We need our own electric oscillating knife head for flatbed digital cutters. Sign shops and packaging converters own the machines; dealers fit the heads and keep the spares. It has to cut foam board, corrugated board, gasket sheet and carpet up to 10 mm thick, plus 1 mm into the mat. The blade moves up and down 1 mm, up to 16,000 times a minute, against 50 N along it and 30 N of drag. Customers use flat carbide blades, 31 x 5.5 x 1.5 mm, and other thicknesses should be possible later. The operator changes blades at the machine with one hex key. Hold the sheet down around the blade with less than 10 N, and keep the edge covered whenever the head is lifted.

The head drops from above into a holder with a 40 mm bore, 85 mm deep, which turns endlessly to steer the blade, with up to 1 N m. Two opposite keyways, 8 mm wide and open at the top, reach 25.5 mm from the axis and drive 10 to 15.5 mm below the top face. A fixed upright 6 mm pin, 26 mm forward and 27 mm sideways of the axis, stands 30 mm above that face to stop anything that mustn't turn. The carriage accelerates at 10 m/s². It supplies 24 V at 10 A and a run signal through a four-pole GX16 connector, and must be told if the head stalls. Stay within 300 mm high, 220 long and 70 wide without the cable, and 1.5 kg.

Expect fibre dust all day, and aim for 2,000 running hours before anything inside wears out. We'll make about 800 a year at a middle price. We're a small precision machine shop with sheet metal work: no money for moulds or dies, and no wire erosion.

---

**What 16,000 strokes a minute costs**

1. **Keep the moving rod light.** The parts that move with the blade come to about 50 g. At 1,676 rad/s and 0.5 mm of throw they need 0.05 × 0.0005 × 1,676² = 70 N to reverse. Every extra gram adds 1.4 N. With 50 N of cutting, the design load on the crank is 120 N.

2. **Use a crank, not a coil.** A moving coil would have to make the 70 N electrically or with tuned springs, and its stroke would shrink as the material gets harder. A crank fixes both ends of the stroke, and the rotor takes back the rod's energy. Before friction and knock, the torque stays below 120 N × 0.5 mm = 0.06 N m. A 24 V, 100 W brushless motor gives 0.06 N m at 16,000 rpm, and 0.12 at its peak, so it drives directly, one stroke a turn. The jaw coupling is rated 0.5 N m and 38,000 rpm.

**Fitting it over the holder**

3. **Lay the motor down.** The crank housing ends 213 mm above the sole. A 72.5 mm motor standing on it with a 15 mm coupling and its 9 mm rear stub would reach 309.5 mm, over the limit before any cover. Lying down, the tool is 265 mm high. The driver board lies above the motor. Standing beside it, tray, board, plugs and cover would reach 45 mm from the axis. With the collar's screws at 27.5 mm on the other side that makes 73 mm, over the limit.

4. **Steer the blade, not the motor.** If the motor turned with the barrel, endless steering would need slip rings. Instead the head stands still and only barrel, foot and rod turn. The crank's roller runs between the two flanges of a round spool on the rod, so the rod can turn while it is shaken. A connecting rod would need a swivel of its own.

**Crank, rod and guide**

5. **Size the roller for life.** It is a 625 bearing (5 × 16 × 5, C = 1,730 N) with 0.04 mm of play in the spool. I estimate a mean load of 90 N, knock included: (1,730/90)³ × 10⁶ / (60 × 16,000) ≈ 7,400 h. I halve that because the outer ring has no housing round it, which leaves about 3,700 h. A 624, at about 1,300 N, would fall to about 1,600 h.

6. **Hold the crank in one double-row bearing**, 8 × 22 × 11. It slides into the housing by hand, and the motor flange's spigot clamps it. The flange stands 0.25 mm off the housing so that it grips a narrow ring too.

7. **Guide the rod low down.** The rod is a hardened 100Cr6 tube, 5.97 mm outside and 4 mm inside. Two oil-filled bronze bushes sit 46.5 mm apart in the barrel and a third sits above the crank. Drag of 30 N acts 46 mm below the lower bush's middle, so the two bushes take about 60 N and 30 N. The lower one sees 60/(6 × 8) = 1.3 MPa. Bending in the rod there is 30 × 46/16.7 = 83 MPa. Oil put in at the top runs down through the hollow neck. A felt ring keeps it in and dust out.

**Turning without rattle**

8. **Put the swivel bearings in the barrel.** Under the spool they would add about 22 mm of height. In the top of the barrel, two 20 × 32 × 7 bearings cost none. A hollow neck passes through them and a locknut draws it into the housing floor. A wave spring loads them with 180 N. Shaking, the head's weight and the blade's drag on the upstroke pull down with at most about 70 + 9 + 50 = 129 N, so no end play opens.

9. **Let a roller steer the blade.** A pin in the blade socket carries a 7 mm roller in a 7.06 mm slot of the barrel. At 14.7 mm radius that is 0.23° of slack from flank to flank. A sliding key would rub 267 times a second.

10. **Fit the holder.** The barrel is 39.96 mm over the holder's 85 mm, hard anodised. Foot and spring are 39.5 mm, so they pass through the bore. A collar sets the depth, two lugs take the drive, and a fork on the housing catches the fixed pin.

**Sheet, blade and operator**

11. **Make the foot slide 15.5 mm.** With the foot out, the blade's lowest point is 3 mm inside the sole. Pushed home, the blade reaches at least 11.4 mm below it. With only 1.5 mm of cover, a fingertip pressed into a 12 mm hole would reach the edge, and the 2 mm push that frees the foot would bring it up to 0.5 mm out. With 3 mm that push leaves the edge 1 mm inside. The hole is 7 mm wide; the blade is 5.7 mm from corner to corner, which leaves 0.65 mm all round. A hard 16 mm ball, about the size of a fingertip, sinks 8 − √(8² − 3.8²) = 1 mm into the hole's broken edge. Skin gives more, so a soft dummy fingertip has to show that a light touch doesn't reach the blade, and whoever frees the foot holds it by its ribs, not over the hole. Pressed harder than its spring, the foot gives way and bares the blade, as any foot under 10 N without a lock would, so a label on each side of the cover warns to keep fingers off the sole. The spring (1.4 mm wire, 38.1 mm mean diameter, five working turns) has a rate of 79,000 × 1.4⁴/(8 × 38.1³ × 5) = 0.137 N/mm. From 68 mm free length it presses with 5.1 N out and 7.2 N home.

12. **Change the blade from the side.** The foot comes off by hand: push 2 mm, turn 25°, pull. One M4 screw then frees the blade. The blade sits in a slit clip, so another thickness needs only another clip.

13. **Keep the board clean, and trip on a stall.** Slots would let heat out, but they would also let dust in, so cover and tray have none. A felt block fills the gap behind the tray, with a hole for each motor lead. Silicone closes the room round the leads and, from inside, the cover's corners. Soft plugs close the holes over speed trimmer and oil plug, and pull out by their rims. The board is lacquered, with sockets and trimmer masked. The board shuts off after 0.1 s above 6 A or 0.4 s of stall, and drops a ready signal to the host.

**Making 800 a year without moulds**

- Turned: barrel, guide insert, nose, collar, cup, bush cap and flange in 6061; crankshaft, blade socket, clip and steering pin in 42CrMo4; spool and rod in 100Cr6; neck in C45; standoffs, locknut and inner spacer in 11SMnPb30; neck ring and foot rivets in stainless steel; sole in acetal.
- Hardened and ground: crankshaft, spool and rod.
- Milled: crank housing, bracket, lugs, the 7075 motor plate and, instead of wire erosion, the clip's slit.
- Laser cut and folded: cover and tray, 1.5 mm 5052.
- Bought: motor, coupling, bearings, bushes, felt ring and felt block, wave spring, circlip, blade, connectors, hole plugs, warning labels and screws. The foot spring and the driver board are made to order.

**Order of assembly**

1. Press the bushes in on a sizing pin, and stack the swivel bearings on the neck.
2. Lay the wave spring in the barrel, add the neck and fit the circlip. Fit collar and lugs.
3. Slip the neck ring and the housing on the neck. Hold the neck by its slot through the empty barrel and tighten the locknut.
4. Screw in the guide insert. Drop in rod and spool from above, fit the blade socket from below and clamp it with the steering pin. Fit the nose.
5. Slide in the crank while the chamber is open, then fit flange, tray with its felt block, and bush cap.
6. Fit the motor on its standoffs, and draw its leads up through the felt block before their plugs go on. Then fit bracket, board, leads and cover, with silicone round the leads in the felt. Cover screws are M3 × 5; longer ones reach the board's parts.
7. Fit clip and blade, and turn the foot on.

Crank, rod and guide insert come out again by their screws. For the crank the motor comes off first. Its plugs don't pass through the felt block, so pull the block off the tray with the leads, and glue it back on afterwards. No cable crosses a moving joint.

**Check against the brief**

- 1 mm at 16,000 a minute: met by crank throw and motor speed.
- 50 N and 30 N at the blade: rod, bushes and motor carry them by calculation: 83 MPa where hardened 100Cr6 endures over 300, 1.3 MPa × 0.84 m/s = 1.1 MPa m/s where oil-filled bronze takes about 1.8, and 50 N × 1 mm × 267/s = 13 W plus friction from a 100 W motor. The whole chain and the sideways give at the tip, which must stay under the 0.65 mm free in the sole, are to be tested.
- 10 mm of material plus 1 mm: met, 11.4 mm.
- Edge covered when lifted: met, by 3 mm, behind a hole that a hard fingertip would enter by 1 mm. Whether a soft one stays clear on a light touch is to be tested, and a push of about 6 N on the foot still bares the edge. That stays open: the foot needs a lock while the head is lifted, or the buyer must say how hands are kept away.
- Hold-down under 10 N: met, under 8 N with the foot's own weight. Whether that keeps carpet down on the blade's upstroke is to be tested.
- Blade size and one key: met. Other thicknesses: met, with one clip for each.
- Holder, keyways and pin: the fit is met, 39.96 mm in 40, lugs of 7.94 in 8 and a fork of 6.1 on the pin. Shaking, cutting and foot spring, less the weight, can lift the tool with 70 + 50 + 7 − 13 = 114 N, and nothing in the model holds it down: ask the buyer whether the holder clamps it. The barrel also fits half a turn round, so dots on collar and nose mark the edge's side.
- Endless steering: met. Grip of the clip at 1 N m: to be tested. The steering pin then bends with 68 × 9.2/2.6 = 241 MPa at its shoulder; its fatigue there, notch included, has to be worked out before release.
- 10 m/s²: met. About 0.94 kg, 48 mm off the axis, puts some 17 N on the pin, at most 17 × 30/21.2 = 24 MPa at its foot, a tenth of what mild steel bears.
- 24 V, 10 A, GX16 and stall signal: met in the layout. Trip times are to be tested.
- Size: met, 265 × 193 × 61 mm over hole plugs, gland, bracket and the screws of the turning collar.
- Mass: not shown yet. The estimate of 1.37 kg leaves only 0.13 kg, and the board's parts aren't in the model; weigh motor and finished board before release, then the first one.
- 2,000 hours: to be tested. The roller is a wear part, and the lower bush slides some 3,800 km in that time.
- Fibre dust: to be tested. The swivel has only a 0.2 mm gap and its bearings' shields against dust, so I wouldn't clear it for carbon fibre. Cover and tray are closed and the board is lacquered; how warm the board gets in there has to be measured.
- Middle price: not costed.

The crank has no counterweight, so the holder feels the 70 N. A weight on the crank would take force out of the vertical only by putting as much in sideways.

design.py (build123d, millimetres) builds the pieces and their assembly, and ends with product, the parts list, where each made piece names the folder of its shop programs. Its other words: bodies: what moves as one, the first standing still; joins: how the copies of a body hold; joints: a tree, each at 0 in the pose drawn; flexible: thin and springy; stops: copies that meet at the end of a range; followers: pushed along until they touch; springs: their two ends; cables: drawn only; order: each copy with the way it comes from, and how far; show: about six seconds of the product at work; stands: false if it is held, hung or bolted down; mounted: what a wall, door or bench holds; pushed: stays until it is moved on; part_of: the larger machine; yearly: how many are made in a year; spec: the ratings, loads, sizes and flows of such a product; drives: what moves each axis; tools: tool points with their payload; tolerances: datums, sizes and fits that matter, by piece. Part 1 of 3:

FILE: design.py
"""Electric oscillating tangential knife tool for a flatbed cutter with a 40 mm holder."""

from functools import cache
from math import cos, radians, sin, sqrt, tan

from build123d import *

# The blade axis is x = y = 0, the sole lies on z = 0 and the motor points to -x. Names that end in _X, _Y or _Z are places in that frame.
# The outlines of turned pieces are lists of (diameter, height), from the piece's own origin up.

LEAD_IN, EDGE = 0.5, 0.3
M3, M4 = 3, 4
M3_CLEAR, M4_CLEAR = 3.4, 4.5
M3_SINK = 6.72  # head of ISO 10642 M3
M3_BORE, M4_BORE = 6.5, 8  # counterbores for ISO 4762 heads
INDEX_D, INDEX_DEPTH = 1.5, 0.5  # a dot on collar and nose marks the side of the blade's edge


def above(origin, outline):
    """An outline given by heights in the tool, counted from the piece's own origin."""
    return [(d, round(z - origin, 3)) for d, z in outline]


def ring(inner, outer, length, edge=EDGE):
    """Outside and inside of a plain ring with broken edges."""
    return ([(outer - 2 * edge, 0), (outer, edge), (outer, length - edge), (outer - 2 * edge, length)],
            [(inner + 2 * edge, 0), (inner, edge), (inner, length - edge), (inner + 2 * edge, length)])


# ---- Crank housing
HOUSING_LEFT_X, HOUSING_RIGHT_X, HEAD_WIDTH = -27.5, 20, 42
HOUSING_Z, HOUSING_TOP_Z, CRANK_Z = 171, 213, 191
HOUSING_L, HOUSING_H = HOUSING_RIGHT_X - HOUSING_LEFT_X, HOUSING_TOP_Z - HOUSING_Z
CHAMBER_D, FLOOR_T, CRANK_WAY_D, CRANK_WAY_L = 26, 5, 19, 20
M3_TAPPED, M3_DRILLED, M4_TAPPED, M4_DRILLED = 6, 8, 8, 10.5  # depths of the blind threads
TIE_BORE_D, TIE_BORE_DEPTH, TIE_L = 6, 8, 50  # four screws through the housing draw the standoffs on

# ---- Bearings: bore, outside, width, outside of the inner ring
MAIN_BEARING = (8, 22, 11, 12.5)  # 30/8 double row
CRANK_ROLLER = (5, 16, 5, 8.5)  # 625
SWIVEL_BEARING = (20, 32, 7, 23.8)  # 6804
STEER_ROLLER = (3, 7, 3, 4.3)  # 683
BUSH_BORE, BUSH_D, BUSH_L, LOWER_BUSH_D, LOWER_BUSH_L = 6, 10, 10, 12, 8  # ISO 2795; the bores are H7 as pressed in on a sizing pin
JOURNAL_GRIP, SEAT_PLAY, BUSH_GRIP, BOND_GAP = 0.005, 0.01, 0.03, 0.02  # k5 journals, H6 seats that take their rings by hand, r7 bushes, and room for retaining compound
MAIN_SEAT_D, SWIVEL_SEAT_D = MAIN_BEARING[1] + SEAT_PLAY, SWIVEL_BEARING[1] + SEAT_PLAY
JOURNAL_D, CRANK_PIN_D = MAIN_BEARING[0] + JOURNAL_GRIP, CRANK_ROLLER[0] + JOURNAL_GRIP

# ---- Motor, its plate, standoffs and flange
FLANGE_D, FLANGE_T, FLANGE_SCREW_Y = 37, 5, 14.5
FLANGE_SPIGOT_D, FLANGE_SPIGOT_L, FLANGE_BORE, FLANGE_RECESS = MAIN_BEARING[1] - 0.05, 3, 13, 2.5
FLANGE_NIP = 0.25  # the flange stands off the housing, so that its spigot clamps even the narrowest main bearing that ISO 492 allows
FLANGE_X = HOUSING_LEFT_X - FLANGE_T
POST_Y, POST_DZ, POST_GAP = 11.5, 8.3, 13
POST_D, POST_FLATS, POST_COLLAR = 5.4, 5.5, 3
POST_SEAT_D, POST_SEAT, POST_STUD, POST_TAPPED, POST_DRILLED = 5.5, 1, 4, 7.5, 9.2
WASHER_D, WASHER_T, LOCK_WASHER_D, LOCK_WASHER_T = 6, 0.5, 7.6, 0.9
POST_L = POST_GAP - WASHER_T + POST_SEAT
POST_PLACES = [(y, z) for y in (-POST_Y, POST_Y) for z in (-POST_DZ, POST_DZ)]
PLATE_W, PLATE_T, PLATE_CORNER = 37, 4, 4
MOTOR_X = FLANGE_X - POST_GAP - PLATE_T
MOTOR_D, MOTOR_L, FRONT_CAP_T, REAR_CAP_T, SHAFT_D, REAR_STUB = 38, 72.5, 1.5, 3, 5, 9
MOTOR_PILOT_D, MOTOR_PILOT_L, MOTOR_PCD, MOTOR_TAPPED = 14, 1.5, 24, 6
SHAFT_L, SHAFT_FLAT, SHAFT_FLAT_L = 15, 2, 8
MOTOR_BORE, MOTOR_CAP_SPIGOT, MAGNET_D = 34, 6, 17
MOTOR_HOLES = [(MOTOR_PCD / 2 * cos(radians(a)), MOTOR_PCD / 2 * sin(radians(a))) for a in range(0, 360, 90)]
FLANGE_OUT = [(FLANGE_D - 2 * LEAD_IN, 0), (FLANGE_D, LEAD_IN), (FLANGE_D, FLANGE_T - FLANGE_NIP - LEAD_IN), (FLANGE_D - 2 * LEAD_IN, FLANGE_T - FLANGE_NIP),
              (FLANGE_SPIGOT_D, FLANGE_T - FLANGE_NIP), (FLANGE_SPIGOT_D, FLANGE_T + FLANGE_SPIGOT_L - EDGE), (FLANGE_SPIGOT_D - 2 * EDGE, FLANGE_T + FLANGE_SPIGOT_L)]
FLANGE_IN = [(FLANGE_BORE + 2 * LEAD_IN, 0), (FLANGE_BORE, LEAD_IN), (FLANGE_BORE, FLANGE_T + FLANGE_SPIGOT_L - FLANGE_RECESS),
             (CRANK_WAY_D, FLANGE_T + FLANGE_SPIGOT_L - FLANGE_RECESS), (CRANK_WAY_D, FLANGE_T + FLANGE_SPIGOT_L)]
POST_CORNERS = POST_FLATS / cos(radians(30)) + 0.1
POST_OUT = [(M3 - 0.7, -POST_STUD), (M3, -POST_STUD + 0.35), (M3, 0), (POST_D, 0), (POST_D, POST_COLLAR), (POST_CORNERS, POST_COLLAR + 0.3), (POST_CORNERS, POST_L - POST_SEAT - EDGE),
            (POST_D, POST_L - POST_SEAT - EDGE), (POST_D, POST_L - 0.2), (POST_D - 0.4, POST_L)]
POST_RELIEF = (2.3, -0.8, 0)  # diameter, from, to

# ---- Jaw coupling, size 5: the hub on the crank lies against the main bearing, the one on the motor is flush with the shaft's end
COUPLING_D, COUPLING_L, HUB_L = 10, 15, 5
SPIDER_T, SPIDER_PIP_D, JAW_L, JAW_ANGLE, JAW_START = 4, 1.2, 4.5, 40, 25
MAIN_BEARING_X = HOUSING_LEFT_X + FLANGE_SPIGOT_L
HUB_PLACES = [(MAIN_BEARING_X - COUPLING_L, 1), (MAIN_BEARING_X, -1)]  # back face, and the way that the jaws point

# ---- Crank, all
THROW = 0.5  # half the stroke
CRANK_X, STUB_D, STUB_L, STUB_FLAT_L = MAIN_BEARING_X - HUB_L, SHAFT_D - 0.01, HUB_L + 0.2, 4.5
CRANK_COLLAR_D, PIN_SHOULDER_D, CRANK_ROLLER_X = 11, 7, -9.7
CRANK_OUT = above(CRANK_X, [(STUB_D - 2 * EDGE, CRANK_X), (STUB_D, CRANK_X + EDGE), (STUB_D, CRANK_X + STUB_L), (JOURNAL_D - 2 * LEAD_IN, CRANK_X + STUB_L),
                            (JOURNAL_D, CRANK_X + STUB_L + LEAD_IN), (JOURNAL_D, MAIN_BEARING_X + MAIN_BEARING[2]),
                            (CRANK_COLLAR_D, MAIN_BEARING_X + MAIN_BEARING[2]), (CRANK_COLLAR_D, CRANK_ROLLER_X - 1)])
CRANK_PIN = above(CRANK_X, [(PIN_SHOULDER_D, CRANK_ROLLER_X - 1), (PIN_SHOULDER_D, CRANK_ROLLER_X), (CRANK_PIN_D, CRANK_ROLLER_X),
                            (CRANK_PIN_D, CRANK_ROLLER_X + CRANK_ROLLER[2] - LEAD_IN), (CRANK_PIN_D - 2 * LEAD_IN, CRANK_ROLLER_X + CRANK_ROLLER[2])])

ROD_SEAT_D, ROD_PLAY = BUSH_BORE, 0.03  # the rod is ground to 6 e7
ROD_D, ROD_BORE, ROD_Z, ROD_TOP_Z = ROD_SEAT_D - ROD_PLAY, 4, 41, 217
# The spool's groove is ground to its roller, and packed with MoS2 grease.
SPOOL_PLAY, SPOOL_D, SPOOL_WAIST, SPOOL_RIM, SPOOL_HUB, SPOOL_PIN_D, SPOOL_PIN_L = 0.04, 19, 8.4, 1.2, 2.4, 2, 8
SPOOL_GAP, ROD_REACH = CRANK_ROLLER[1] + SPOOL_PLAY, THROW + SPOOL_PLAY / 2
SPOOL_L = SPOOL_GAP + 2 * SPOOL_HUB
SPOOL_OUT = [(SPOOL_WAIST, 0), (SPOOL_D, SPOOL_HUB - SPOOL_RIM), (SPOOL_D, SPOOL_L - SPOOL_HUB + SPOOL_RIM), (SPOOL_WAIST, SPOOL_L)]
SPOOL_IN = ring(ROD_SEAT_D, SPOOL_D, SPOOL_L)[1]
SPOOL_GROOVE, SPOOL_ROOT_R = (SPOOL_WAIST, SPOOL_HUB, SPOOL_HUB + SPOOL_GAP), 0.5
BLADE_L, BLADE_W, BLADE_T, BLADE_SHANK, BLADE_SEATED, BLADE_TIP_Z = 31, 5.5, 1.5, 10.5, 14.5, 3.5  # the edge stays 3 inside the sole, more than the push that frees the foot
BLADE_EDGE_ANGLE, BLADE_TIP_ANGLE, BLADE_BEVEL = 8.5, 5, 2
CLIP_Z, CLIP_D, CLIP_L, CLIP_FLAT, CLIP_FLAT_L = BLADE_TIP_Z + BLADE_L - BLADE_SEATED, 5.96, 16.5, 1.8, 10
SLIT_W = BLADE_T + 0.1  # other blade thicknesses take a clip of their own
SLIT_Y = (BLADE_T - SLIT_W) / 2  # the clamped blade lies on the far flank, on the axis
CLIP_OUT = ring(0, CLIP_D, CLIP_L)[0]
SOCKET_Z, SOCKET_TOP_Z, SOCKET_D, SOCKET_BOSS_D, SOCKET_FLATS, SOCKET_BORE = 20.5, 49, 12, 13.5, 8, 6
SOCKET_HOLLOW, SOCKET_FLOOR_Z, SOCKET_SLIT = 4.5, 38, 0.8  # slit down to the floor: the steering pin draws the two halves onto the rod
ROD_END_ROOM = 0.2  # the rod's end stands clear in its seat: the steering pin alone sets the socket's height
SOCKET_L, SOCKET_STEP_Z = SOCKET_TOP_Z - SOCKET_Z, ROD_Z - ROD_END_ROOM
SOCKET_WAIST = (7.6, 30 - SOCKET_Z, 40 - SOCKET_Z)
SOCKET_OUT = [(SOCKET_BOSS_D - 2 * EDGE, 0), (SOCKET_BOSS_D, EDGE), (SOCKET_BOSS_D, SOCKET_WAIST[1]), (SOCKET_D, SOCKET_WAIST[1]), (SOCKET_D, SOCKET_L - EDGE), (SOCKET_D - 2 * EDGE, SOCKET_L)]
SOCKET_CLIP_SEAT = above(SOCKET_Z, [(SOCKET_BORE + 2 * EDGE, SOCKET_Z), (SOCKET_BORE, SOCKET_Z + EDGE), (SOCKET_BORE, CLIP_Z + CLIP_L)])
SOCKET_ROD_SEAT = above(SOCKET_Z, [(SOCKET_HOLLOW, SOCKET_FLOOR_Z), (SOCKET_HOLLOW, SOCKET_STEP_Z), (ROD_SEAT_D, SOCKET_STEP_Z), (ROD_SEAT_D, SOCKET_TOP_Z - EDGE), (ROD_SEAT_D + 2 * EDGE, SOCKET_TOP_Z)])
BLADE_SCREW_Z, BLADE_SCREW_L, DOG_D, DOG_L, CLIP_HOLE = 26.5, 6, 2.5, 1.25, 2.7  # ISO 4028 M4 x 6, short dog: its point passes the clip and bears on the blade
STEER_Z, STEER_SEAT_Y, STEER_ROLLER_Y, STEER_PIN_D, STEER_HOLE_D, STEER_BODY_D, STEER_THREAD_L = 44.5, 5.5, 13.2, 2.98, 3, 4.2, 3.6
STEER_TIP_Y, STEER_END_Y, STEER_SPOT_D, STEER_JOURNAL_D = -SOCKET_D / 2, STEER_ROLLER_Y + STEER_ROLLER[2], 4.5, STEER_ROLLER[0] - BOND_GAP
STEER_PIN_OUT = above(STEER_TIP_Y, [(M3 - 0.7, STEER_TIP_Y), (STEER_PIN_D, STEER_TIP_Y + 0.35), (STEER_PIN_D, STEER_SEAT_Y), (STEER_BODY_D, STEER_SEAT_Y), (STEER_BODY_D, STEER_ROLLER_Y),
                                    (STEER_JOURNAL_D, STEER_ROLLER_Y), (STEER_JOURNAL_D, STEER_END_Y - 0.2), (STEER_JOURNAL_D - 0.4, STEER_END_Y)])
DRIVER_SLOT = (0.6, 0.8)  # width, depth

# ---- Bush cap
SHEET, BEND_R = 1.5, 1.5
CAP_Z, CAP_SEAT_Z, CAP_W, CAP_T, CAP_D, CAP_BOSS_D, CAP_TOP_Z = 206, HOUSING_TOP_Z + SHEET, 30, 4, 39, 20, 224
CAP_SCREWS = [(x, y) for x in (-11.5, 11.5) for y in (-11.5, 11.5)]
OIL_X, OIL_DEPTH, OIL_WAY_D = -7, 5, 2  # the oil drops on the spool, and runs on through the neck to the two bushes in the barrel
ROD_ROOM_D, ROD_ROOM_TOP_Z = 9, 220
CAP_OUT = above(CAP_Z, [(CHAMBER_D - 0.02 - 2 * LEAD_IN, CAP_Z), (CHAMBER_D - 0.02, CAP_Z + LEAD_IN), (CHAMBER_D - 0.02, CAP_SEAT_Z), (CAP_D, CAP_SEAT_Z), (CAP_D, CAP_SEAT_Z + CAP_T),
                        (CAP_BOSS_D, CAP_SEAT_Z + CAP_T), (CAP_BOSS_D, CAP_TOP_Z - LEAD_IN), (CAP_BOSS_D - 2 * LEAD_IN, CAP_TOP_Z)])
CAP_IN = above(CAP_Z, [(BUSH_D + 2 * LEAD_IN, CAP_Z), (BUSH_D, CAP_Z + LEAD_IN), (BUSH_D, CAP_Z + BUSH_L), (ROD_ROOM_D, CAP_Z + BUSH_L), (ROD_ROOM_D, ROD_ROOM_TOP_Z)])

# ---- Barrel
BARREL_D = 39.96  # 40 g6 with its 25 micron hard coat, for the holder's 40 mm bore
STEP_D, SHOULDER_Z, BARREL_TOP_Z, BARREL_TOP_D = 33.9, 73, 169.2, 34
BARREL_Z, BARREL_BORE, GUIDE_SEAT_D, GUIDE_STOP_Z = 32, 24, 26, 63
EASED_BORE, EASED_END_Z = 24.4, 106  # between the two seats of the guide insert
COLLAR_Z, COLLAR_D, COLLAR_H, COLLAR_BORE, COLLAR_SPREAD, HEIGHT_STEP = 158, 49, 10, 40.05, 30, 15.5
COLLAR_SCREW_Z = COLLAR_Z + COLLAR_H / 2
LUG_ANGLES = (0, 180)
COLLAR_ANGLES = [a + side * COLLAR_SPREAD for a in LUG_ANGLES for side in (-1, 1)]
GROOVE_W, GROOVE_R, GROOVE_END_Z = 8, 18, 93
LUG_W, LUG_STEM_R, LUG_FOOT_R, LUG_Z, LUG_FOOT_H = 7.94, 21.5, 25, 143, 4.5
LUG_L, LUG_BACK_R = COLLAR_Z + COLLAR_H - LUG_Z, GROOVE_R + 0.05
GUIDE_SCREW_Z, GUIDE_ANGLES, GUIDE_SCREW_R = 125.5, (90, 210, 330), 16.3
LOWER_SWIVEL_Z, SPACER_L = 136, 8
UPPER_SWIVEL_Z = LOWER_SWIVEL_Z + SWIVEL_BEARING[2] + SPACER_L
SWIVEL_TOP_Z = UPPER_SWIVEL_Z + SWIVEL_BEARING[2]
BORE_CLIP = (33.7, 1.3, 1.2, 27.1)  # JV 32 in the groove of DIN 472: groove, its width, thickness, inside
CIRCLIP_TAPER, CIRCLIP_GAP, CIRCLIP_LUG, CIRCLIP_HOLE = 1.5, 15, 15, 1.5  # its lugs point outward, clear of the standing inner ring; half gap and lug in degrees
INNER_SHOULDER_D = 22.5
# A wave spring lifts the lower outer ring, and through both rows of balls holds the upper one against the circlip.
# Its 180 N take up all end play, against 80 N of shaking and weight on the head.
WAVE_D, WAVE_BORE, WAVE_T, WAVES, WAVE_FITTED, WAVE_BITE = 31.6, 25, 0.8, 3, 2.4, 0.2
WAVE_Z = LOWER_SWIVEL_Z - WAVE_FITTED
# Bayonet: the foot's rivets run in grooves whose closed lower ends are its stop. It comes off by a push of 2 and a turn up a ramp to the entry grooves.
# The spring turns it back down the ramp, and the ramp is out of the rivet's reach once the foot has risen by 1, before the blade meets the work.
RIVET_Z, RIVET_D, RIVET_GROOVE_W, RIVET_GROOVE_R, RIVET_GROOVE_END_Z = 39, 4, 4.3, 15.5, 72
RIVET_ANGLES = (0, 180)
BAYONET_TURN, BAYONET_LIFT, RAMP_FLOOR_R, RAMP_RUN = 25, 2, 15, 6
RIVET_STOP_Z, RIVET_GROOVE_TOP_Z = RIVET_Z + (RIVET_GROOVE_W - RIVET_D) / 2, RIVET_GROOVE_END_Z - RIVET_GROOVE_W / 2  # centres of the groove's ends
RAMP_Z, RAMP_RISE = RIVET_STOP_Z + BAYONET_LIFT / 2, BAYONET_LIFT * RAMP_RUN / (radians(BAYONET_TURN) * (RIVET_GROOVE_R + STEP_D / 2) / 2)
STEER_SLOT_W, STEER_SLOT_L = STEER_ROLLER[1] + 0.06, 9
NOSE_SCREW_Z, NOSE_ANGLES, NOSE_SCREW_R = 37.5, (60, 150, 270), 16.5  # between the grooves, and uneven so that the nose fits one way only
BARREL_OUT = above(BARREL_Z, [(STEP_D - 2 * LEAD_IN, BARREL_Z), (STEP_D, BARREL_Z + LEAD_IN), (STEP_D, SHOULDER_Z), (BARREL_D - 2 * EDGE, SHOULDER_Z), (BARREL_D, SHOULDER_Z + EDGE),
                              (BARREL_D, COLLAR_Z + COLLAR_H), (BARREL_TOP_D, BARREL_TOP_Z)])
BARREL_IN = above(BARREL_Z, [(GUIDE_SEAT_D + 2 * LEAD_IN, BARREL_Z), (GUIDE_SEAT_D, BARREL_Z + LEAD_IN), (GUIDE_SEAT_D, GUIDE_STOP_Z), (EASED_BORE, GUIDE_STOP_Z),
                             (EASED_BORE, EASED_END_Z - LEAD_IN), (BARREL_BORE, EASED_END_Z), (BARREL_BORE, WAVE_Z),
                             (SWIVEL_SEAT_D, WAVE_Z), (SWIVEL_SEAT_D, BARREL_TOP_Z - LEAD_IN), (SWIVEL_SEAT_D + 2 * LEAD_IN, BARREL_TOP_Z)])
BARREL_CLIP_GROOVE = (BORE_CLIP[0], SWIVEL_TOP_Z + BORE_CLIP[2] - BORE_CLIP[1] - BARREL_Z, SWIVEL_TOP_Z + BORE_CLIP[2] - BARREL_Z)
COLLAR_OUT, COLLAR_IN = ring(COLLAR_BORE, COLLAR_D, COLLAR_H)
COLLAR_INDEX = Pos((LUG_STEM_R + COLLAR_D / 2) / 2, 0, COLLAR_H)

NECK_HEAD_T, NECK_BORE, NUT_D, NUT_H, NUT_THREAD, FINE_PITCH = 3, 13, 25, 4, 20, 1
NECK_Z, NUT_Z = LOWER_SWIVEL_Z - NECK_HEAD_T, HOUSING_Z + FLOOR_T
NECK_D, NECK_L = SWIVEL_BEARING[0] - 0.02, NUT_Z + NUT_H - NECK_Z  # a slip fit: the locknut clamps the inner rings
NECK_OUT = [(INNER_SHOULDER_D - 2 * EDGE, 0), (INNER_SHOULDER_D, EDGE), (INNER_SHOULDER_D, NECK_HEAD_T), (NECK_D, NECK_HEAD_T), (NECK_D, NECK_L - 0.7), (NECK_D - 1.4, NECK_L)]
NECK_IN = ring(NECK_BORE, NUT_THREAD, NECK_L)[1]
NECK_RELIEF = (18.4, NUT_Z - 2.2 - NECK_Z, NUT_Z - 0.2 - NECK_Z)
KEY_SLOT = (3, 1.5)  # width and depth of the slots for a face spanner
SLIP_BORE = SWIVEL_BEARING[0] + 0.1
NECK_RING_D, NECK_RING_T, NECK_RING_L = 31.6, 5, HOUSING_Z - SWIVEL_TOP_Z
NECK_RING_OUT = [(INNER_SHOULDER_D, 0), (INNER_SHOULDER_D, NECK_RING_L - NECK_RING_T), (NECK_RING_D - 2 * EDGE, NECK_RING_L - NECK_RING_T), (NECK_RING_D, NECK_RING_L - NECK_RING_T + EDGE), (NECK_RING_D, NECK_RING_L)]
NECK_RING_IN = ring(SLIP_BORE, NECK_RING_D, NECK_RING_L)[1]
INNER_SPACER_OUT, INNER_SPACER_IN = ring(SLIP_BORE, INNER_SHOULDER_D + 0.5, SPACER_L, 0.2)
NUT_OUT, NUT_IN = ring(NUT_THREAD, NUT_D, NUT_H)

# ---- Guide insert and nose cover
GUIDE_Z, GUIDE_TOP_Z, GUIDE_LAND, GUIDE_WAIST_D, GUIDE_BORE, GUIDE_EASED, GUIDE_LIP = 50.5, 131, 11, 19, 14, 10.5, (8, 2)
WIPER_Z, WIPER_D, WIPER_T, GUIDE_MOUTH = GUIDE_Z + 1, 15, 2, LOWER_BUSH_D + 2 * LEAD_IN
LOWER_BUSH_Z, MIDDLE_BUSH_Z = WIPER_Z + WIPER_T, 99
GUIDE_LIP_Z = MIDDLE_BUSH_Z + BUSH_L
GUIDE_FOOT_D, GUIDE_HEAD_D = GUIDE_SEAT_D - 0.03, BARREL_BORE - 0.05
GUIDE_OUT = above(GUIDE_Z, [(GUIDE_FOOT_D - 2 * EDGE, GUIDE_Z), (GUIDE_FOOT_D, GUIDE_Z + EDGE), (GUIDE_FOOT_D, GUIDE_STOP_Z - EDGE), (GUIDE_FOOT_D - 2 * EDGE, GUIDE_STOP_Z), (GUIDE_HEAD_D, GUIDE_STOP_Z),
                            (GUIDE_HEAD_D, GUIDE_TOP_Z - 1), (GUIDE_HEAD_D - 2, GUIDE_TOP_Z)])
GUIDE_WAIST = (GUIDE_WAIST_D, GUIDE_STOP_Z - GUIDE_Z, GUIDE_TOP_Z - GUIDE_LAND - GUIDE_Z)
GUIDE_IN = above(GUIDE_Z, [(GUIDE_MOUTH, GUIDE_Z), (GUIDE_MOUTH, LOWER_BUSH_Z), (LOWER_BUSH_D, LOWER_BUSH_Z + LEAD_IN), (LOWER_BUSH_D, LOWER_BUSH_Z + LOWER_BUSH_L),
                           (GUIDE_EASED, LOWER_BUSH_Z + LOWER_BUSH_L), (GUIDE_EASED, MIDDLE_BUSH_Z - LEAD_IN), (BUSH_D, MIDDLE_BUSH_Z - LEAD_IN + (GUIDE_EASED - BUSH_D) / 2 / tan(radians(59))),
                           (BUSH_D, GUIDE_LIP_Z), (GUIDE_LIP[0], GUIDE_LIP_Z), (GUIDE_LIP[0], GUIDE_LIP_Z + GUIDE_LIP[1]), (GUIDE_BORE, GUIDE_LIP_Z + GUIDE_LIP[1]),
                           (GUIDE_BORE, GUIDE_TOP_Z - 1), (GUIDE_BORE + 2, GUIDE_TOP_Z)])
WIPER_GROOVE = (WIPER_D, WIPER_Z - GUIDE_Z, LOWER_BUSH_Z - GUIDE_Z)
NOSE_Z, NOSE_TOP_Z, NOSE_D, NOSE_BORE, ACCESS_W, ACCESS_L = 21, 41, 29, 15, 5, 8
NOSE_OUT = above(NOSE_Z, [(NOSE_D - 2, NOSE_Z), (NOSE_D, NOSE_Z + 1), (NOSE_D, BARREL_Z), (GUIDE_FOOT_D, BARREL_Z), (GUIDE_FOOT_D, NOSE_TOP_Z - LEAD_IN), (GUIDE_FOOT_D - 2 * LEAD_IN, NOSE_TOP_Z)])
NOSE_IN = ring(NOSE_BORE, NOSE_D, NOSE_TOP_Z - NOSE_Z, LEAD_IN)[1]
NOSE_INDEX = Pos((NOSE_BORE + NOSE_D) / 4, 0) * Rot(180, 0, 0)

# ---- Presser foot
SOLE_H, SOLE_R, FOOT_D, CUP_SEAT_Z, CUP_TOP_Z, CUP_SPIGOT_D = 8, 3, 39.5, 42, 57.5, 36.2
RIBS, RIB_PITCH, FIRST_RIB_Z, RIB_R, RIB_DEPTH = 9, 2.6, 13.6, 1.5, 0.45
CUP_BORE, SOLE_THREAD, SOLE_SPIGOT, SOLE_FLOOR, SOLE_ROOM_D, SOLE_HOLE = 34, 36, 7.5, 3.5, 30.5, 7
SPRING_D, SPRING_WIRE, SPRING_COILS, SPRING_L = FOOT_D, 1.4, 5, SHOULDER_Z - CUP_SEAT_Z  # foot and spring pass through the holder's 40 mm bore
SPRING_FREE = 68
SPRING_LAND_D, SPRING_LAND_Z = SPRING_D - 2 * SPRING_WIRE, CUP_SEAT_Z + SPRING_WIRE  # the lowest coil is wound 0.5 smaller, grips this land and comes off with the cup
CUP_OUT = above(SOLE_H, [(FOOT_D, SOLE_H), (FOOT_D, CUP_SEAT_Z - 0.2), (FOOT_D - 0.4, CUP_SEAT_Z), (SPRING_LAND_D, CUP_SEAT_Z), (SPRING_LAND_D, SPRING_LAND_Z),
                         (CUP_SPIGOT_D, SPRING_LAND_Z + 1), (CUP_SPIGOT_D, CUP_TOP_Z - EDGE), (CUP_SPIGOT_D - 2 * EDGE, CUP_TOP_Z)])
CUP_RELIEF = (SOLE_THREAD + 0.2, SOLE_SPIGOT + 0.2, SOLE_SPIGOT + 1.8)
CUP_IN = [(SOLE_THREAD + 2 * EDGE, 0), (SOLE_THREAD, EDGE), (SOLE_THREAD, CUP_RELIEF[2]), (CUP_BORE, CUP_RELIEF[2]), (CUP_BORE, CUP_TOP_Z - SOLE_H - EDGE), (CUP_BORE + 2 * EDGE, CUP_TOP_Z - SOLE_H)]
SOLE_OUT = [(FOOT_D, 0), (FOOT_D, SOLE_H), (SOLE_THREAD, SOLE_H), (SOLE_THREAD, SOLE_H + SOLE_SPIGOT - 0.6), (SOLE_THREAD - 1.2, SOLE_H + SOLE_SPIGOT)]
SOLE_IN = [(SOLE_HOLE + 2 * EDGE, 0), (SOLE_HOLE, EDGE), (SOLE_HOLE, SOLE_FLOOR), (SOLE_ROOM_D, SOLE_FLOOR), (SOLE_ROOM_D, SOLE_H + SOLE_SPIGOT)]
SOLE_RELIEF = (SOLE_THREAD - 1.5, SOLE_H, SOLE_H + 1.5)
FOOT_TRAVEL = SHOULDER_Z - CUP_TOP_Z
RIVET_TIP_R, RIVET_EDGE, RIVET_SHANK, RIVET_HEAD_D = RIVET_GROOVE_R + 0.1, 0.2, 2.5, 3.5
RIVET_SEAT_R, RIVET_TOP_R = sqrt((CUP_BORE / 2) ** 2 - (RIVET_D / 2) ** 2), FOOT_D / 2 - 0.1
RIVET_OUT = above(RIVET_TIP_R, [(RIVET_D - 2 * RIVET_EDGE, RIVET_TIP_R), (RIVET_D, RIVET_TIP_R + RIVET_EDGE), (RIVET_D, RIVET_SEAT_R), (RIVET_SHANK, RIVET_SEAT_R),
                                (RIVET_SHANK, RIVET_TOP_R - (RIVET_HEAD_D - RIVET_SHANK) / 2), (RIVET_HEAD_D, RIVET_TOP_R)])

# ---- Bracket that catches the holder's 6 mm pin and keeps the head from turning
BRACKET_X, BRACKET_L, BRACKET_T, BRACKET_Z, BRACKET_H, BRACKET_R = 5, 26, 12, 171.5, 24, 1.5
FORK_W, FORK_L, BRACKET_SCREW_X, BRACKET_SCREW_ZS, BRACKET_GRIP = 6.1, 9, 13, (177, 190), 6

# ---- Cover and tray
COVER_LEFT_X, COVER_H, COVER_R = -140, 51, 15
COVER_L, COVER_MID_X = HOUSING_RIGHT_X - COVER_LEFT_X, (HOUSING_RIGHT_X + COVER_LEFT_X) / 2
COVER_HOLE_H, COVER_HOLE_DXS = 10, (-5, 66.5)
COVER_SCREW_XS = [COVER_MID_X + dx for dx in COVER_HOLE_DXS]
END_W = HEAD_WIDTH - 2 * SHEET - 0.5
TOP_L, TOP_W = COVER_L - 2 * COVER_R, HEAD_WIDTH - 2 * (SHEET + BEND_R)
RELIEF_W, RELIEF_H, EAR_H = 1.5, 47.2, 49.5  # reliefs at the ends of the side bends
GLAND_Z, GLAND_HOLE, ADJUST_HOLE = 240, 12.2, 6
TRAY_LEFT_X, TRAY_RIGHT_X, TRAY_W = -122, HOUSING_RIGHT_X - SHEET - 0.5, HEAD_WIDTH - 2 * SHEET
TRAY_H, TRAY_TAB_R, TRAY_CAP_HOLE, CLINCH_HOLE = 12.5, 5, CHAMBER_D + 0.4, 4.2
TRAY_SCREWS = [(-22, -5), (-22, 5)]
SEAL_T, LEAD_ROOM = 6, 0.3  # felt between tray and cover, and the room round each lead in it, which silicone fills
LABEL_X, LABEL_Z, LABEL_SIZE = -15, 240, (40, 20, 0.2)
HOLE_PLUG_D, HOLE_PLUG_RIM, HOLE_PLUG_L = 9, 1.2, 4

# ---- Driver board and its sockets
BOARD_X, BOARD_L, BOARD_W, BOARD_T, BOARD_R, BOARD_HOLE, SPACER_H = -70, 100, 32, 1.6, 1, 3.2, 6
BOARD_Z = HOUSING_TOP_Z + SPACER_H
BOARD_TOP_Z = BOARD_Z + BOARD_T
BOARD_HOLES = [(x, y) for x in (-46, 46) for y in (-11.3, 11.3)] + [(-14, 0)]  # the fifth takes the push on the supply plug
TRIMMER_AT = (-38, 9)
# place along the board, poles, pitch, length, width, height
HALL_SOCKET, SUPPLY_SOCKET, PHASE_SOCKET = (-46, 5, 2.5, 14.9, 5.8, 7), (-5, 4, 3.96, 17.7, 9.6, 9.7), (44, 3, 3.96, 13.7, 9.6, 9.7)
SOCKET_WALL, SOCKET_BASE, PLUG_RISE, BARB = 0.8, 2, 6, 0.4
XH_HOLE, VH_HOLE, VH_PEG_HOLE, VH_PEG = 0.95, 1.7, 1.45, (3.4, 1.5)  # JST XH and VH: holes for the pins, and the peg's offset from pin 1

# ---- Cable, gland and GX16 plug
CABLE_D, GLAND_FLATS, GLAND_THREAD, GLAND_THREAD_L, GLAND_L, GLAND_D, GLAND_NUT_T = 7, 15, 12, 8, 22, 16.8, 4
PLUG_AT = (-165.5, 8, 141)
GX_THREAD, GX_NUT_FLATS, GX_RING_D, GX_SHELL_D, GX_INSERT_D, GX_PIN_PITCH, GX_L = 16, 19, 18, 12.4, 12, 4.6, 45.5


def half_section(outside, inside=()):
    """The half section of a turned piece."""
    back = list(inside)[::-1] or [(0, outside[-1][1]), (0, outside[0][1])]
    with BuildSketch(Plane.XZ) as section:
        Polygon(*[(d / 2, z) for d, z in [*outside, *back]], align=None)
    return section.sketch


def band(d, start, end, other):
    """The section of a groove of that diameter, open toward the other diameter."""
    small, large = sorted((d, other))
    return half_section([(large, start), (large, end)], [(small, start), (small, end)])


def radial(angle, r, z):
    """A place on the barrel's side whose z points outward and whose x points up."""
    way = Vector(cos(radians(angle)), sin(radians(angle)), 0)
    return Plane(way * r + Vector(0, 0, z), x_dir=(0, 0, 1), z_dir=way).location


def on_crank(x, y=0, dz=0, way=1):
    """A place whose z runs along the crank axis."""
    return Plane((x, y, CRANK_Z + dz), x_dir=(0, 1, 0), z_dir=(way, 0, 0)).location


def on_side(x, y, z, way=None):
    """A place whose z runs across the head, outward unless a way is given."""
    return Plane((x, y, z), x_dir=(1, 0, 0), z_dir=(0, way or (1 if y > 0 else -1), 0)).location


UP, DOWN = (Align.CENTER, Align.CENTER, Align.MIN), (Align.CENTER, Align.CENTER, Align.MAX)


def blind_thread(d, pitch, tapped, drilled):
    """A tapped blind hole with its drill's point, going down from z = 0."""
    core = d - pitch
    with BuildPart() as hole:
        revolve(half_section([(core, -drilled), (core, -tapped), (d, -tapped), (d, 0)], [(0, -drilled - core / 2 / tan(radians(59))), (0, 0)]), Axis.Z)
    return hole.part


def mouth(d):
    """The lead-in of a bore that goes down from z = 0."""
    with BuildPart() as cone:
        Cone(d / 2 - 1, d / 2 + LEAD_IN, 1 + LEAD_IN, align=DOWN)
    return cone.part


def index_dot():
    """A drilled dot that goes down from z = 0."""
    with BuildPart() as dot:
        revolve(half_section([(INDEX_D, -INDEX_DEPTH), (INDEX_D, 0)], [(0, -INDEX_DEPTH - INDEX_D / 2 / tan(radians(59))), (0, 0)]), Axis.Z)
    return dot.part


# ---------------------------------------------------------------- head

def make_crank_housing():
    drop = Pos(0, 0, -HOUSING_Z)
    with BuildPart() as housing:
        with Locations((HOUSING_LEFT_X + HOUSING_L / 2, 0)):
            Box(HOUSING_L, HEAD_WIDTH, HOUSING_H, align=UP)
        with Locations((0, 0, HOUSING_H)):
            Hole(CHAMBER_D / 2, HOUSING_H - FLOOR_T)
            Hole(NUT_THREAD / 2)
            add(mouth(CHAMBER_D), mode=Mode.SUBTRACT)
        with Locations(Rot(180, 0, 0)):
            add(mouth(NUT_THREAD), mode=Mode.SUBTRACT)
        with Locations(drop * on_crank(HOUSING_LEFT_X, way=-1)):
            Hole(MAIN_SEAT_D / 2, FLANGE_SPIGOT_L + MAIN_BEARING[2])
            Hole(CRANK_WAY_D / 2, CRANK_WAY_L)
            add(mouth(MAIN_SEAT_D), mode=Mode.SUBTRACT)
            with Locations((-FLANGE_SCREW_Y, 0), (FLANGE_SCREW_Y, 0)):
                add(blind_thread(M4, 0.7, M4_TAPPED, M4_DRILLED), mode=Mode.SUBTRACT)
        with Locations(*[drop * on_crank(HOUSING_RIGHT_X, y, dz) for y, dz in POST_PLACES]):
            CounterBoreHole(M3_CLEAR / 2, TIE_BORE_D / 2, TIE_BORE_DEPTH, HOUSING_L)
        with Locations(*[(x, y, HOUSING_H) for x, y in CAP_SCREWS + TRAY_SCREWS]):
            add(blind_thread(M3, 0.5, M3_TAPPED, M3_DRILLED), mode=Mode.SUBTRACT)
        with Locations(*[drop * on_side(BRACKET_SCREW_X, HEAD_WIDTH / 2, z) for z in BRACKET_SCREW_ZS]):
            add(blind_thread(M4, 0.7, M4_TAPPED, M4_DRILLED), mode=Mode.SUBTRACT)
    return housing.part


def make_bush_cap():
    with BuildPart() as cap:
        revolve(half_section(CAP_OUT, [*CAP_IN, (0, ROD_ROOM_TOP_Z - CAP_Z), (0, CAP_TOP_Z - CAP_Z)]), Axis.Z)
        Box(CAP_W, CAP_W, CAP_TOP_Z - CAP_Z, align=UP, mode=Mode.INTERSECT)
        with Locations(*CAP_SCREWS):
            Hole(M3_CLEAR / 2)
        with Locations((OIL_X, 0, CAP_TOP_Z - CAP_Z)):
            add(blind_thread(M3, 0.5, OIL_DEPTH, OIL_DEPTH + 1), mode=Mode.SUBTRACT)
            Hole(OIL_WAY_D / 2)
    return cap.part


def make_motor_flange():
    with BuildPart() as flange:
        revolve(half_section(FLANGE_OUT, FLANGE_IN), Axis.Z)
        with Locations(Rot(180, 0, 0)):
            with Locations((-FLANGE_SCREW_Y, 0), (FLANGE_SCREW_Y, 0)):
                Hole(M4_CLEAR / 2)
            with Locations(*POST_PLACES):
                CounterBoreHole(M3_CLEAR / 2, POST_SEAT_D / 2, POST_SEAT)
    return flange.part


def make_standoff():
    with BuildPart() as post:
        revolve(half_section(POST_OUT), Axis.Z)
        revolve(band(*POST_RELIEF, POST_D), Axis.Z, mode=Mode.SUBTRACT)
        with BuildSketch():
            RegularPolygon(POST_FLATS / 2, 6, major_radius=False)
        extrude(amount=POST_L, both=True, mode=Mode.INTERSECT)
        with Locations((0, 0, POST_L)):
            add(blind_thread(M3, 0.5, POST_TAPPED, POST_DRILLED), mode=Mode.SUBTRACT)
    return post.part


def make_motor_plate():
    with BuildPart() as plate:
        with BuildSketch() as outline:
            Rectangle(PLATE_W, PLATE_W)
            chamfer(outline.vertices(), PLATE_CORNER)
        extrude(amount=PLATE_T)
        Hole(MOTOR_PILOT_D / 2)
        with Locations(Rot(180, 0, 0)):
            add(mouth(MOTOR_PILOT_D), mode=Mode.SUBTRACT)
        with Locations(*POST_PLACES):
            Hole(M3 / 2)
        with Locations(*[(x, y, PLATE_T) for x, y in MOTOR_HOLES]):
            CounterSinkHole(M3_CLEAR / 2, M3_SINK / 2, counter_sink_angle=90)
    return plate.part


def make_bracket():
    with BuildPart() as bracket:
        with BuildSketch() as outline:
            Rectangle(BRACKET_L, BRACKET_T, align=Align.MIN)
            fillet(outline.vertices().group_by(Axis.Y)[-1], BRACKET_R)
            with Locations((BRACKET_L, BRACKET_T / 2)):
                SlotOverall(2 * FORK_L, FORK_W, mode=Mode.SUBTRACT)
        extrude(amount=BRACKET_H)
        with Locations(*[on_side(BRACKET_SCREW_X - BRACKET_X, BRACKET_T, z - BRACKET_Z) for z in BRACKET_SCREW_ZS]):
            CounterBoreHole(M4_CLEAR / 2, M4_BORE / 2, BRACKET_T - BRACKET_GRIP)
    return bracket.part


def cover_side():
    """The flat part of a side of the cover, from the middle of its lower edge."""
    with BuildSketch() as side:
        Rectangle(COVER_L, COVER_H, align=(Align.CENTER, Align.MIN))
        fillet(side.vertices().group_by(Axis.Y)[-1], COVER_R)
        with Locations((0, EAR_H)):
            Rectangle(COVER_L, COVER_H, align=(Align.CENTER, Align.MIN), mode=Mode.SUBTRACT)
        with Locations((0, COVER_H - SHEET - BEND_R)):
            Rectangle(TOP_L, COVER_H, align=(Align.CENTER, Align.MIN), mode=Mode.SUBTRACT)
        with Locations((0, RELIEF_H + COVER_H / 2)), GridLocations(TOP_L - RELIEF_W, 0, 2, 1):
            SlotOverall(COVER_H, RELIEF_W, rotation=90, mode=Mode.SUBTRACT)
        with Locations(*[(dx, COVER_HOLE_H) for dx in COVER_HOLE_DXS]):
            Circle(M3_CLEAR / 2, mode=Mode.SUBTRACT)
    return side.sketch


def channel(width, height, radius):
    """The section of sheet bent to a U that stands on its back."""
    with BuildSketch() as section:
        for inset, mode in ((0, Mode.ADD), (SHEET, Mode.SUBTRACT)):
            with Locations((0, inset)):
                RectangleRounded(width - 2 * inset, 4 * height, radius - inset, align=(Align.CENTER, Align.MIN), mode=mode)
        Rectangle(width, height, align=(Align.CENTER, Align.MIN), mode=Mode.INTERSECT)
    return section.sketch


COVER_TOP_HOLES = [(BOARD_X + TRIMMER_AT[0] - COVER_MID_X, TRIMMER_AT[1]), (OIL_X - COVER_MID_X, 0)]  # over the speed trimmer and the oil plug


def make_cover():
    with BuildPart() as cover:
        extrude(Plane((0, 0, COVER_H), x_dir=(1, 0, 0), z_dir=(0, 1, 0)) * channel(COVER_L, COVER_H, COVER_R), END_W / 2, both=True)
        with Locations((0, 0, COVER_H)), GridLocations(0, TOP_W + 2 * SHEET, 1, 2):
            Box(TOP_L, 2 * SHEET, SHEET, align=DOWN, mode=Mode.SUBTRACT)
        extrude(Plane((0, 0, COVER_H), x_dir=(0, -1, 0), z_dir=(1, 0, 0)) * channel(HEAD_WIDTH, SHEET + BEND_R, SHEET + BEND_R), TOP_L / 2 - RELIEF_W, both=True)
        for way in (-1, 1):
            extrude(Plane.XZ.offset(way * (HEAD_WIDTH - SHEET) / 2) * cover_side(), SHEET / 2, both=True)
        with Locations(Plane((-COVER_L / 2, 0, GLAND_Z - HOUSING_TOP_Z), z_dir=(-1, 0, 0)).location):
            Hole(GLAND_HOLE / 2, SHEET)
        with Locations(*[(x, y, COVER_H) for x, y in COVER_TOP_HOLES]):
            Hole(ADJUST_HOLE / 2, SHEET)
    return cover.part


def tray_side():
    """The flat part of a flange of the tray, with a tab round each clinch nut."""
    with BuildSketch() as side:
        with Locations((TRAY_LEFT_X, SHEET + BEND_R)):
            Rectangle(TRAY_RIGHT_X - TRAY_LEFT_X, TRAY_H - SHEET - BEND_R, align=Align.MIN)
        fillet(side.vertices().group_by(Axis.Y)[-1], 2)
        with Locations(*[(x, COVER_HOLE_H) for x in COVER_SCREW_XS]):
            Circle(TRAY_TAB_R)
            Circle(CLINCH_HOLE / 2, mode=Mode.SUBTRACT)
    return side.sketch


TRAY_HOLES = [(0, 0, TRAY_CAP_HOLE), *[(x, y, M3_CLEAR) for x, y in CAP_SCREWS + TRAY_SCREWS], *[(BOARD_X + x, y, CLINCH_HOLE) for x, y in BOARD_HOLES]]


def make_tray():
    with BuildPart() as tray:
        extrude(Plane.YZ.offset(TRAY_LEFT_X) * channel(TRAY_W, SHEET + BEND_R, SHEET + BEND_R), TRAY_RIGHT_X - TRAY_LEFT_X)
        for way in (-1, 1):
            extrude(Plane.XZ.offset(way * (TRAY_W - SHEET) / 2) * tray_side(), SHEET / 2, both=True)
        for x, y, d in TRAY_HOLES:
            with Locations((x, y, SHEET)):
                Hole(d / 2, SHEET)
    return tray.part


def poles(socket):
    """The places of a socket's pins on the board."""
    return [(socket[0], (k - (socket[1] - 1) / 2) * socket[2]) for k in range(socket[1])]


def make_driver_board():
    with BuildPart() as board:
        with BuildSketch():
            RectangleRounded(BOARD_L, BOARD_W, BOARD_R)
            with Locations(*BOARD_HOLES):
                Circle(BOARD_HOLE / 2, mode=Mode.SUBTRACT)
            for socket, d in ((HALL_SOCKET, XH_HOLE), (SUPPLY_SOCKET, VH_HOLE), (PHASE_SOCKET, VH_HOLE)):
                with Locations(*poles(socket)):
                    Circle(d / 2, mode=Mode.SUBTRACT)
            with Locations(Vector(poles(SUPPLY_SOCKET)[0]) - VH_PEG, Vector(poles(PHASE_SOCKET)[-1]) + VH_PEG):
                Circle(VH_PEG_HOLE / 2, mode=Mode.SUBTRACT)
        extrude(amount=BOARD_T)
    return board.part


# ---------------------------------------------------------------- crank and rod

def make_crankshaft():
    with BuildPart() as crank:
        revolve(half_section(CRANK_OUT), Axis.Z)
        revolve(Pos(THROW, 0) * half_section(CRANK_PIN), Axis((THROW, 0, 0), (0, 0, 1)))
        with Locations((SHAFT_FLAT, 0)):
            Box(SHAFT_D, SHAFT_D, STUB_FLAT_L, align=(Align.MIN, Align.CENTER, Align.MIN), mode=Mode.SUBTRACT)
    return crank.part


def make_spool():
    with BuildPart() as spool:
        revolve(half_section(SPOOL_OUT, SPOOL_IN), Axis.Z)
        with BuildSketch(Plane.XZ), Locations((SPOOL_WAIST / 2, SPOOL_L / 2)):
            RectangleRounded(SPOOL_D, SPOOL_GAP, SPOOL_ROOT_R, align=(Align.MIN, Align.CENTER))
        revolve(axis=Axis.Z, mode=Mode.SUBTRACT)
        rims = [edge for edge in spool.edges().filter_by(GeomType.CIRCLE) if edge.radius > SPOOL_D / 2 - EDGE]
        chamfer(ShapeList(rims).sort_by(Axis.Z)[1:3], LEAD_IN)
        with Locations(radial(90, 0, SPOOL_L / 2)):
            Hole(SPOOL_PIN_D / 2)
    return spool.part


ROD_OUT = ring(0, ROD_D, ROD_TOP_Z - ROD_Z)[0]
ROD_HOLES = [(STEER_Z - ROD_Z, STEER_HOLE_D), (CRANK_Z - ROD_Z, SPOOL_PIN_D)]


def make_rod():
    with BuildPart() as rod:
        revolve(half_section(ROD_OUT), Axis.Z)
        Hole(ROD_BORE / 2)
        for z, d in ROD_HOLES:
            with Locations(radial(90, 0, z)):
                Hole(d / 2)
    return rod.part


def make_blade_socket():
    with BuildPart() as socket:
        revolve(half_section(SOCKET_OUT), Axis.Z)
        for seat in (SOCKET_CLIP_SEAT, SOCKET_ROD_SEAT):
            revolve(half_section(seat), Axis.Z, mode=Mode.SUBTRACT)
        revolve(band(*SOCKET_WAIST, SOCKET_BOSS_D + 1), Axis.Z, mode=Mode.SUBTRACT)
        Box(SOCKET_FLATS, SOCKET_BOSS_D + 1, SOCKET_L, align=UP, mode=Mode.INTERSECT)
        with Locations(radial(90, SOCKET_D / 2, STEER_Z - SOCKET_Z)):
            Hole(STEER_SPOT_D / 2, SOCKET_D / 2 - STEER_SEAT_Y)
        with Locations(radial(270, SOCKET_BOSS_D / 2, BLADE_SCREW_Z - SOCKET_Z)):
            Hole(M4 / 2, SOCKET_BOSS_D / 2)
        with Locations(radial(90, 0, STEER_Z - SOCKET_Z)):
            Hole(STEER_HOLE_D / 2)
        with Locations((0, 0, SOCKET_L)):
            Box(SOCKET_D, SOCKET_SLIT, SOCKET_TOP_Z - SOCKET_FLOOR_Z, align=DOWN, mode=Mode.SUBTRACT)
    return socket.part


def make_blade_clip():
    with BuildPart() as clip:
        revolve(half_section(CLIP_OUT), Axis.Z)
        with BuildSketch(Plane.YZ), Locations((SLIT_Y, 0)):
            SlotOverall(2 * BLADE_SEATED + SLIT_W, SLIT_W, rotation=90)  # milled with a round end instead of wire-cut
        extrude(amount=CLIP_D, both=True, mode=Mode.SUBTRACT)
        with Locations((0, -CLIP_FLAT)):
            Box(CLIP_D, CLIP_D, CLIP_FLAT_L, align=(Align.CENTER, Align.MAX, Align.MIN), mode=Mode.SUBTRACT)
        with Locations(radial(270, CLIP_FLAT, BLADE_SCREW_Z - CLIP_Z)):
            Hole(CLIP_HOLE / 2, CLIP_FLAT)
    return clip.part


def make_steering_pin():
    with BuildPart() as pin:
        revolve(half_section(STEER_PIN_OUT), Axis.Z)
        with Locations((0, 0, STEER_END_Y - STEER_TIP_Y)):
            Box(STEER_BODY_D, *DRIVER_SLOT, align=DOWN, mode=Mode.SUBTRACT)
    return pin.part

# ---------------------------------------------------------------- swivel and barrel

def make_neck():
    with BuildPart() as neck:
        revolve(half_section(NECK_OUT, NECK_IN), Axis.Z)
        revolve(band(*NECK_RELIEF, NUT_D), Axis.Z, mode=Mode.SUBTRACT)
        Box(NUT_D, *KEY_SLOT, align=UP, mode=Mode.SUBTRACT)
    return neck.part


def make_neck_ring():
    with BuildPart() as part:
        revolve(half_section(NECK_RING_OUT, NECK_RING_IN), Axis.Z)
    return part.part


def make_inner_spacer():
    with BuildPart() as spacer:
        revolve(half_section(INNER_SPACER_OUT, INNER_SPACER_IN), Axis.Z)
    return spacer.part


def make_locknut():
    with BuildPart() as nut:
        revolve(half_section(NUT_OUT, NUT_IN), Axis.Z)
        with Locations((0, 0, NUT_H)), PolarLocations(0, 2, angular_range=180):
            Box(NUT_D + 1, *KEY_SLOT, align=DOWN, mode=Mode.SUBTRACT)
    return nut.part


def make_barrel():
    drop = Pos(0, 0, -BARREL_Z)
    with BuildPart() as barrel:
        revolve(half_section(BARREL_OUT, BARREL_IN), Axis.Z)
        revolve(band(*BARREL_CLIP_GROOVE, BARREL_BORE), Axis.Z, mode=Mode.SUBTRACT)
        with BuildSketch(*[drop * radial(a, GROOVE_R, BARREL_TOP_Z) for a in LUG_ANGLES]):
            SlotOverall(2 * (BARREL_TOP_Z - GROOVE_END_Z), GROOVE_W)
        extrude(amount=5, mode=Mode.SUBTRACT)
        with BuildSketch(*[drop * radial(a, RIVET_GROOVE_R, (RIVET_STOP_Z + RIVET_GROOVE_TOP_Z) / 2) for a in RIVET_ANGLES]):
            SlotCenterToCenter(RIVET_GROOVE_TOP_Z - RIVET_STOP_Z, RIVET_GROOVE_W)
        extrude(amount=5, mode=Mode.SUBTRACT)
        with BuildSketch(*[drop * radial(a + BAYONET_TURN / 2, RAMP_FLOOR_R, RAMP_Z) for a in RIVET_ANGLES]):
            SlotCenterPoint((0, 0), (RAMP_RISE / 2, -RAMP_RUN / 2), RIVET_GROOVE_W)
        extrude(amount=5, mode=Mode.SUBTRACT)
        with BuildSketch(*[drop * radial(a + BAYONET_TURN, RIVET_GROOVE_R, BARREL_Z) for a in RIVET_ANGLES]):
            SlotCenterToCenter(2 * (RIVET_STOP_Z + BAYONET_LIFT - BARREL_Z), RIVET_GROOVE_W)
        extrude(amount=5, mode=Mode.SUBTRACT)
        with BuildSketch(drop * radial(90, 10, STEER_Z)):
            SlotOverall(STEER_SLOT_L, STEER_SLOT_W)
        extrude(amount=10, mode=Mode.SUBTRACT)
        with Locations(*[drop * radial(a, BARREL_D / 2, COLLAR_SCREW_Z - k * HEIGHT_STEP) for a in COLLAR_ANGLES for k in (0, 1)]):
            Hole(M3 / 2, 5)
        with Locations(*[drop * radial(a, BARREL_D / 2, GUIDE_SCREW_Z) for a in GUIDE_ANGLES]):
            CounterBoreHole(M3_CLEAR / 2, M3_BORE / 2, BARREL_D / 2 - GUIDE_SCREW_R, 9)
        with Locations(*[drop * radial(a, NOSE_SCREW_R, NOSE_SCREW_Z) for a in NOSE_ANGLES]):
            Hole(M3_CLEAR / 2, 5)
            with Locations((0, 0, 1)):
                Cone(0, M3_SINK / 2 + 1, M3_SINK / 2 + 1, align=DOWN, mode=Mode.SUBTRACT)
    return barrel.part


def make_collar():
    with BuildPart() as collar:
        revolve(half_section(COLLAR_OUT, COLLAR_IN), Axis.Z)
        Box(2 * LUG_STEM_R, GROOVE_W, COLLAR_H, align=UP, mode=Mode.SUBTRACT)
        with Locations(*[radial(a, COLLAR_D / 2, COLLAR_H / 2) for a in [*LUG_ANGLES, *COLLAR_ANGLES]]):
            Hole(M3_CLEAR / 2, 6)
        with Locations(COLLAR_INDEX):
            add(index_dot(), mode=Mode.SUBTRACT)
    return collar.part


def make_lug():
    with BuildPart() as lug:
        Box(LUG_L, LUG_W, LUG_STEM_R - LUG_BACK_R, align=(Align.MIN, Align.CENTER, Align.MIN))
        Box(LUG_FOOT_H, LUG_W, LUG_FOOT_R - LUG_BACK_R, align=(Align.MIN, Align.CENTER, Align.MIN))
        with Locations((COLLAR_SCREW_Z - LUG_Z, 0)):
            Hole(M3 / 2)
    return lug.part


def make_guide_insert():
    with BuildPart() as guide:
        revolve(half_section(GUIDE_OUT, GUIDE_IN), Axis.Z)
        revolve(band(*GUIDE_WAIST, BARREL_D), Axis.Z, mode=Mode.SUBTRACT)
        revolve(band(*WIPER_GROOVE, LOWER_BUSH_D), Axis.Z, mode=Mode.SUBTRACT)
        with Locations(*[radial(a, GUIDE_HEAD_D / 2, GUIDE_SCREW_Z - GUIDE_Z) for a in GUIDE_ANGLES]):
            Hole(M3 / 2, 7)
    return guide.part


def make_nose_cover():
    with BuildPart() as nose:
        revolve(half_section(NOSE_OUT, NOSE_IN), Axis.Z)
        with BuildSketch(radial(270, 0, BLADE_SCREW_Z - NOSE_Z)):
            SlotOverall(ACCESS_L, ACCESS_W)
        extrude(amount=NOSE_D, mode=Mode.SUBTRACT)
        with Locations(*[radial(a, GUIDE_FOOT_D / 2, NOSE_SCREW_Z - NOSE_Z) for a in NOSE_ANGLES]):
            Hole(M3 / 2, 8)
        with Locations(NOSE_INDEX):
            add(index_dot(), mode=Mode.SUBTRACT)
    return nose.part


# ---------------------------------------------------------------- foot

RIB_HEIGHTS = [FIRST_RIB_Z + k * RIB_PITCH - SOLE_H for k in range(RIBS)]


def make_cup():
    with BuildPart() as cup:
        revolve(half_section(CUP_OUT, CUP_IN), Axis.Z)
        revolve(band(*CUP_RELIEF, CUP_BORE), Axis.Z, mode=Mode.SUBTRACT)
        with BuildSketch(Plane.XZ):
            with Locations(*[(FOOT_D / 2 + RIB_R - RIB_DEPTH, z) for z in RIB_HEIGHTS]):
                Circle(RIB_R)
        revolve(axis=Axis.Z, mode=Mode.SUBTRACT)
        with Locations(*[radial(a, RIVET_TOP_R, RIVET_Z - SOLE_H) for a in RIVET_ANGLES]):
            Hole(RIVET_SHANK / 2, 4)
            with Locations((0, 0, 0.5)):
                Cone(0, RIVET_HEAD_D / 2 + 0.5, RIVET_HEAD_D / 2 + 0.5, align=DOWN, mode=Mode.SUBTRACT)
    return cup.part


def make_foot_rivet():
    with BuildPart() as rivet:
        revolve(half_section(RIVET_OUT), Axis.Z)
    return rivet.part


def make_sole():
    with BuildPart() as sole:
        revolve(half_section(SOLE_OUT, SOLE_IN), Axis.Z)
        fillet(sole.edges().filter_by(GeomType.CIRCLE).group_by(Axis.Z)[0].sort_by(SortBy.RADIUS)[-1], SOLE_R)
        revolve(band(*SOLE_RELIEF, FOOT_D), Axis.Z, mode=Mode.SUBTRACT)
    return sole.part


def make_foot_spring():
    with BuildPart() as spring:
        Cylinder(SPRING_D / 2, SPRING_L, align=UP)
        Hole(SPRING_D / 2 - SPRING_WIRE)
    return spring.part
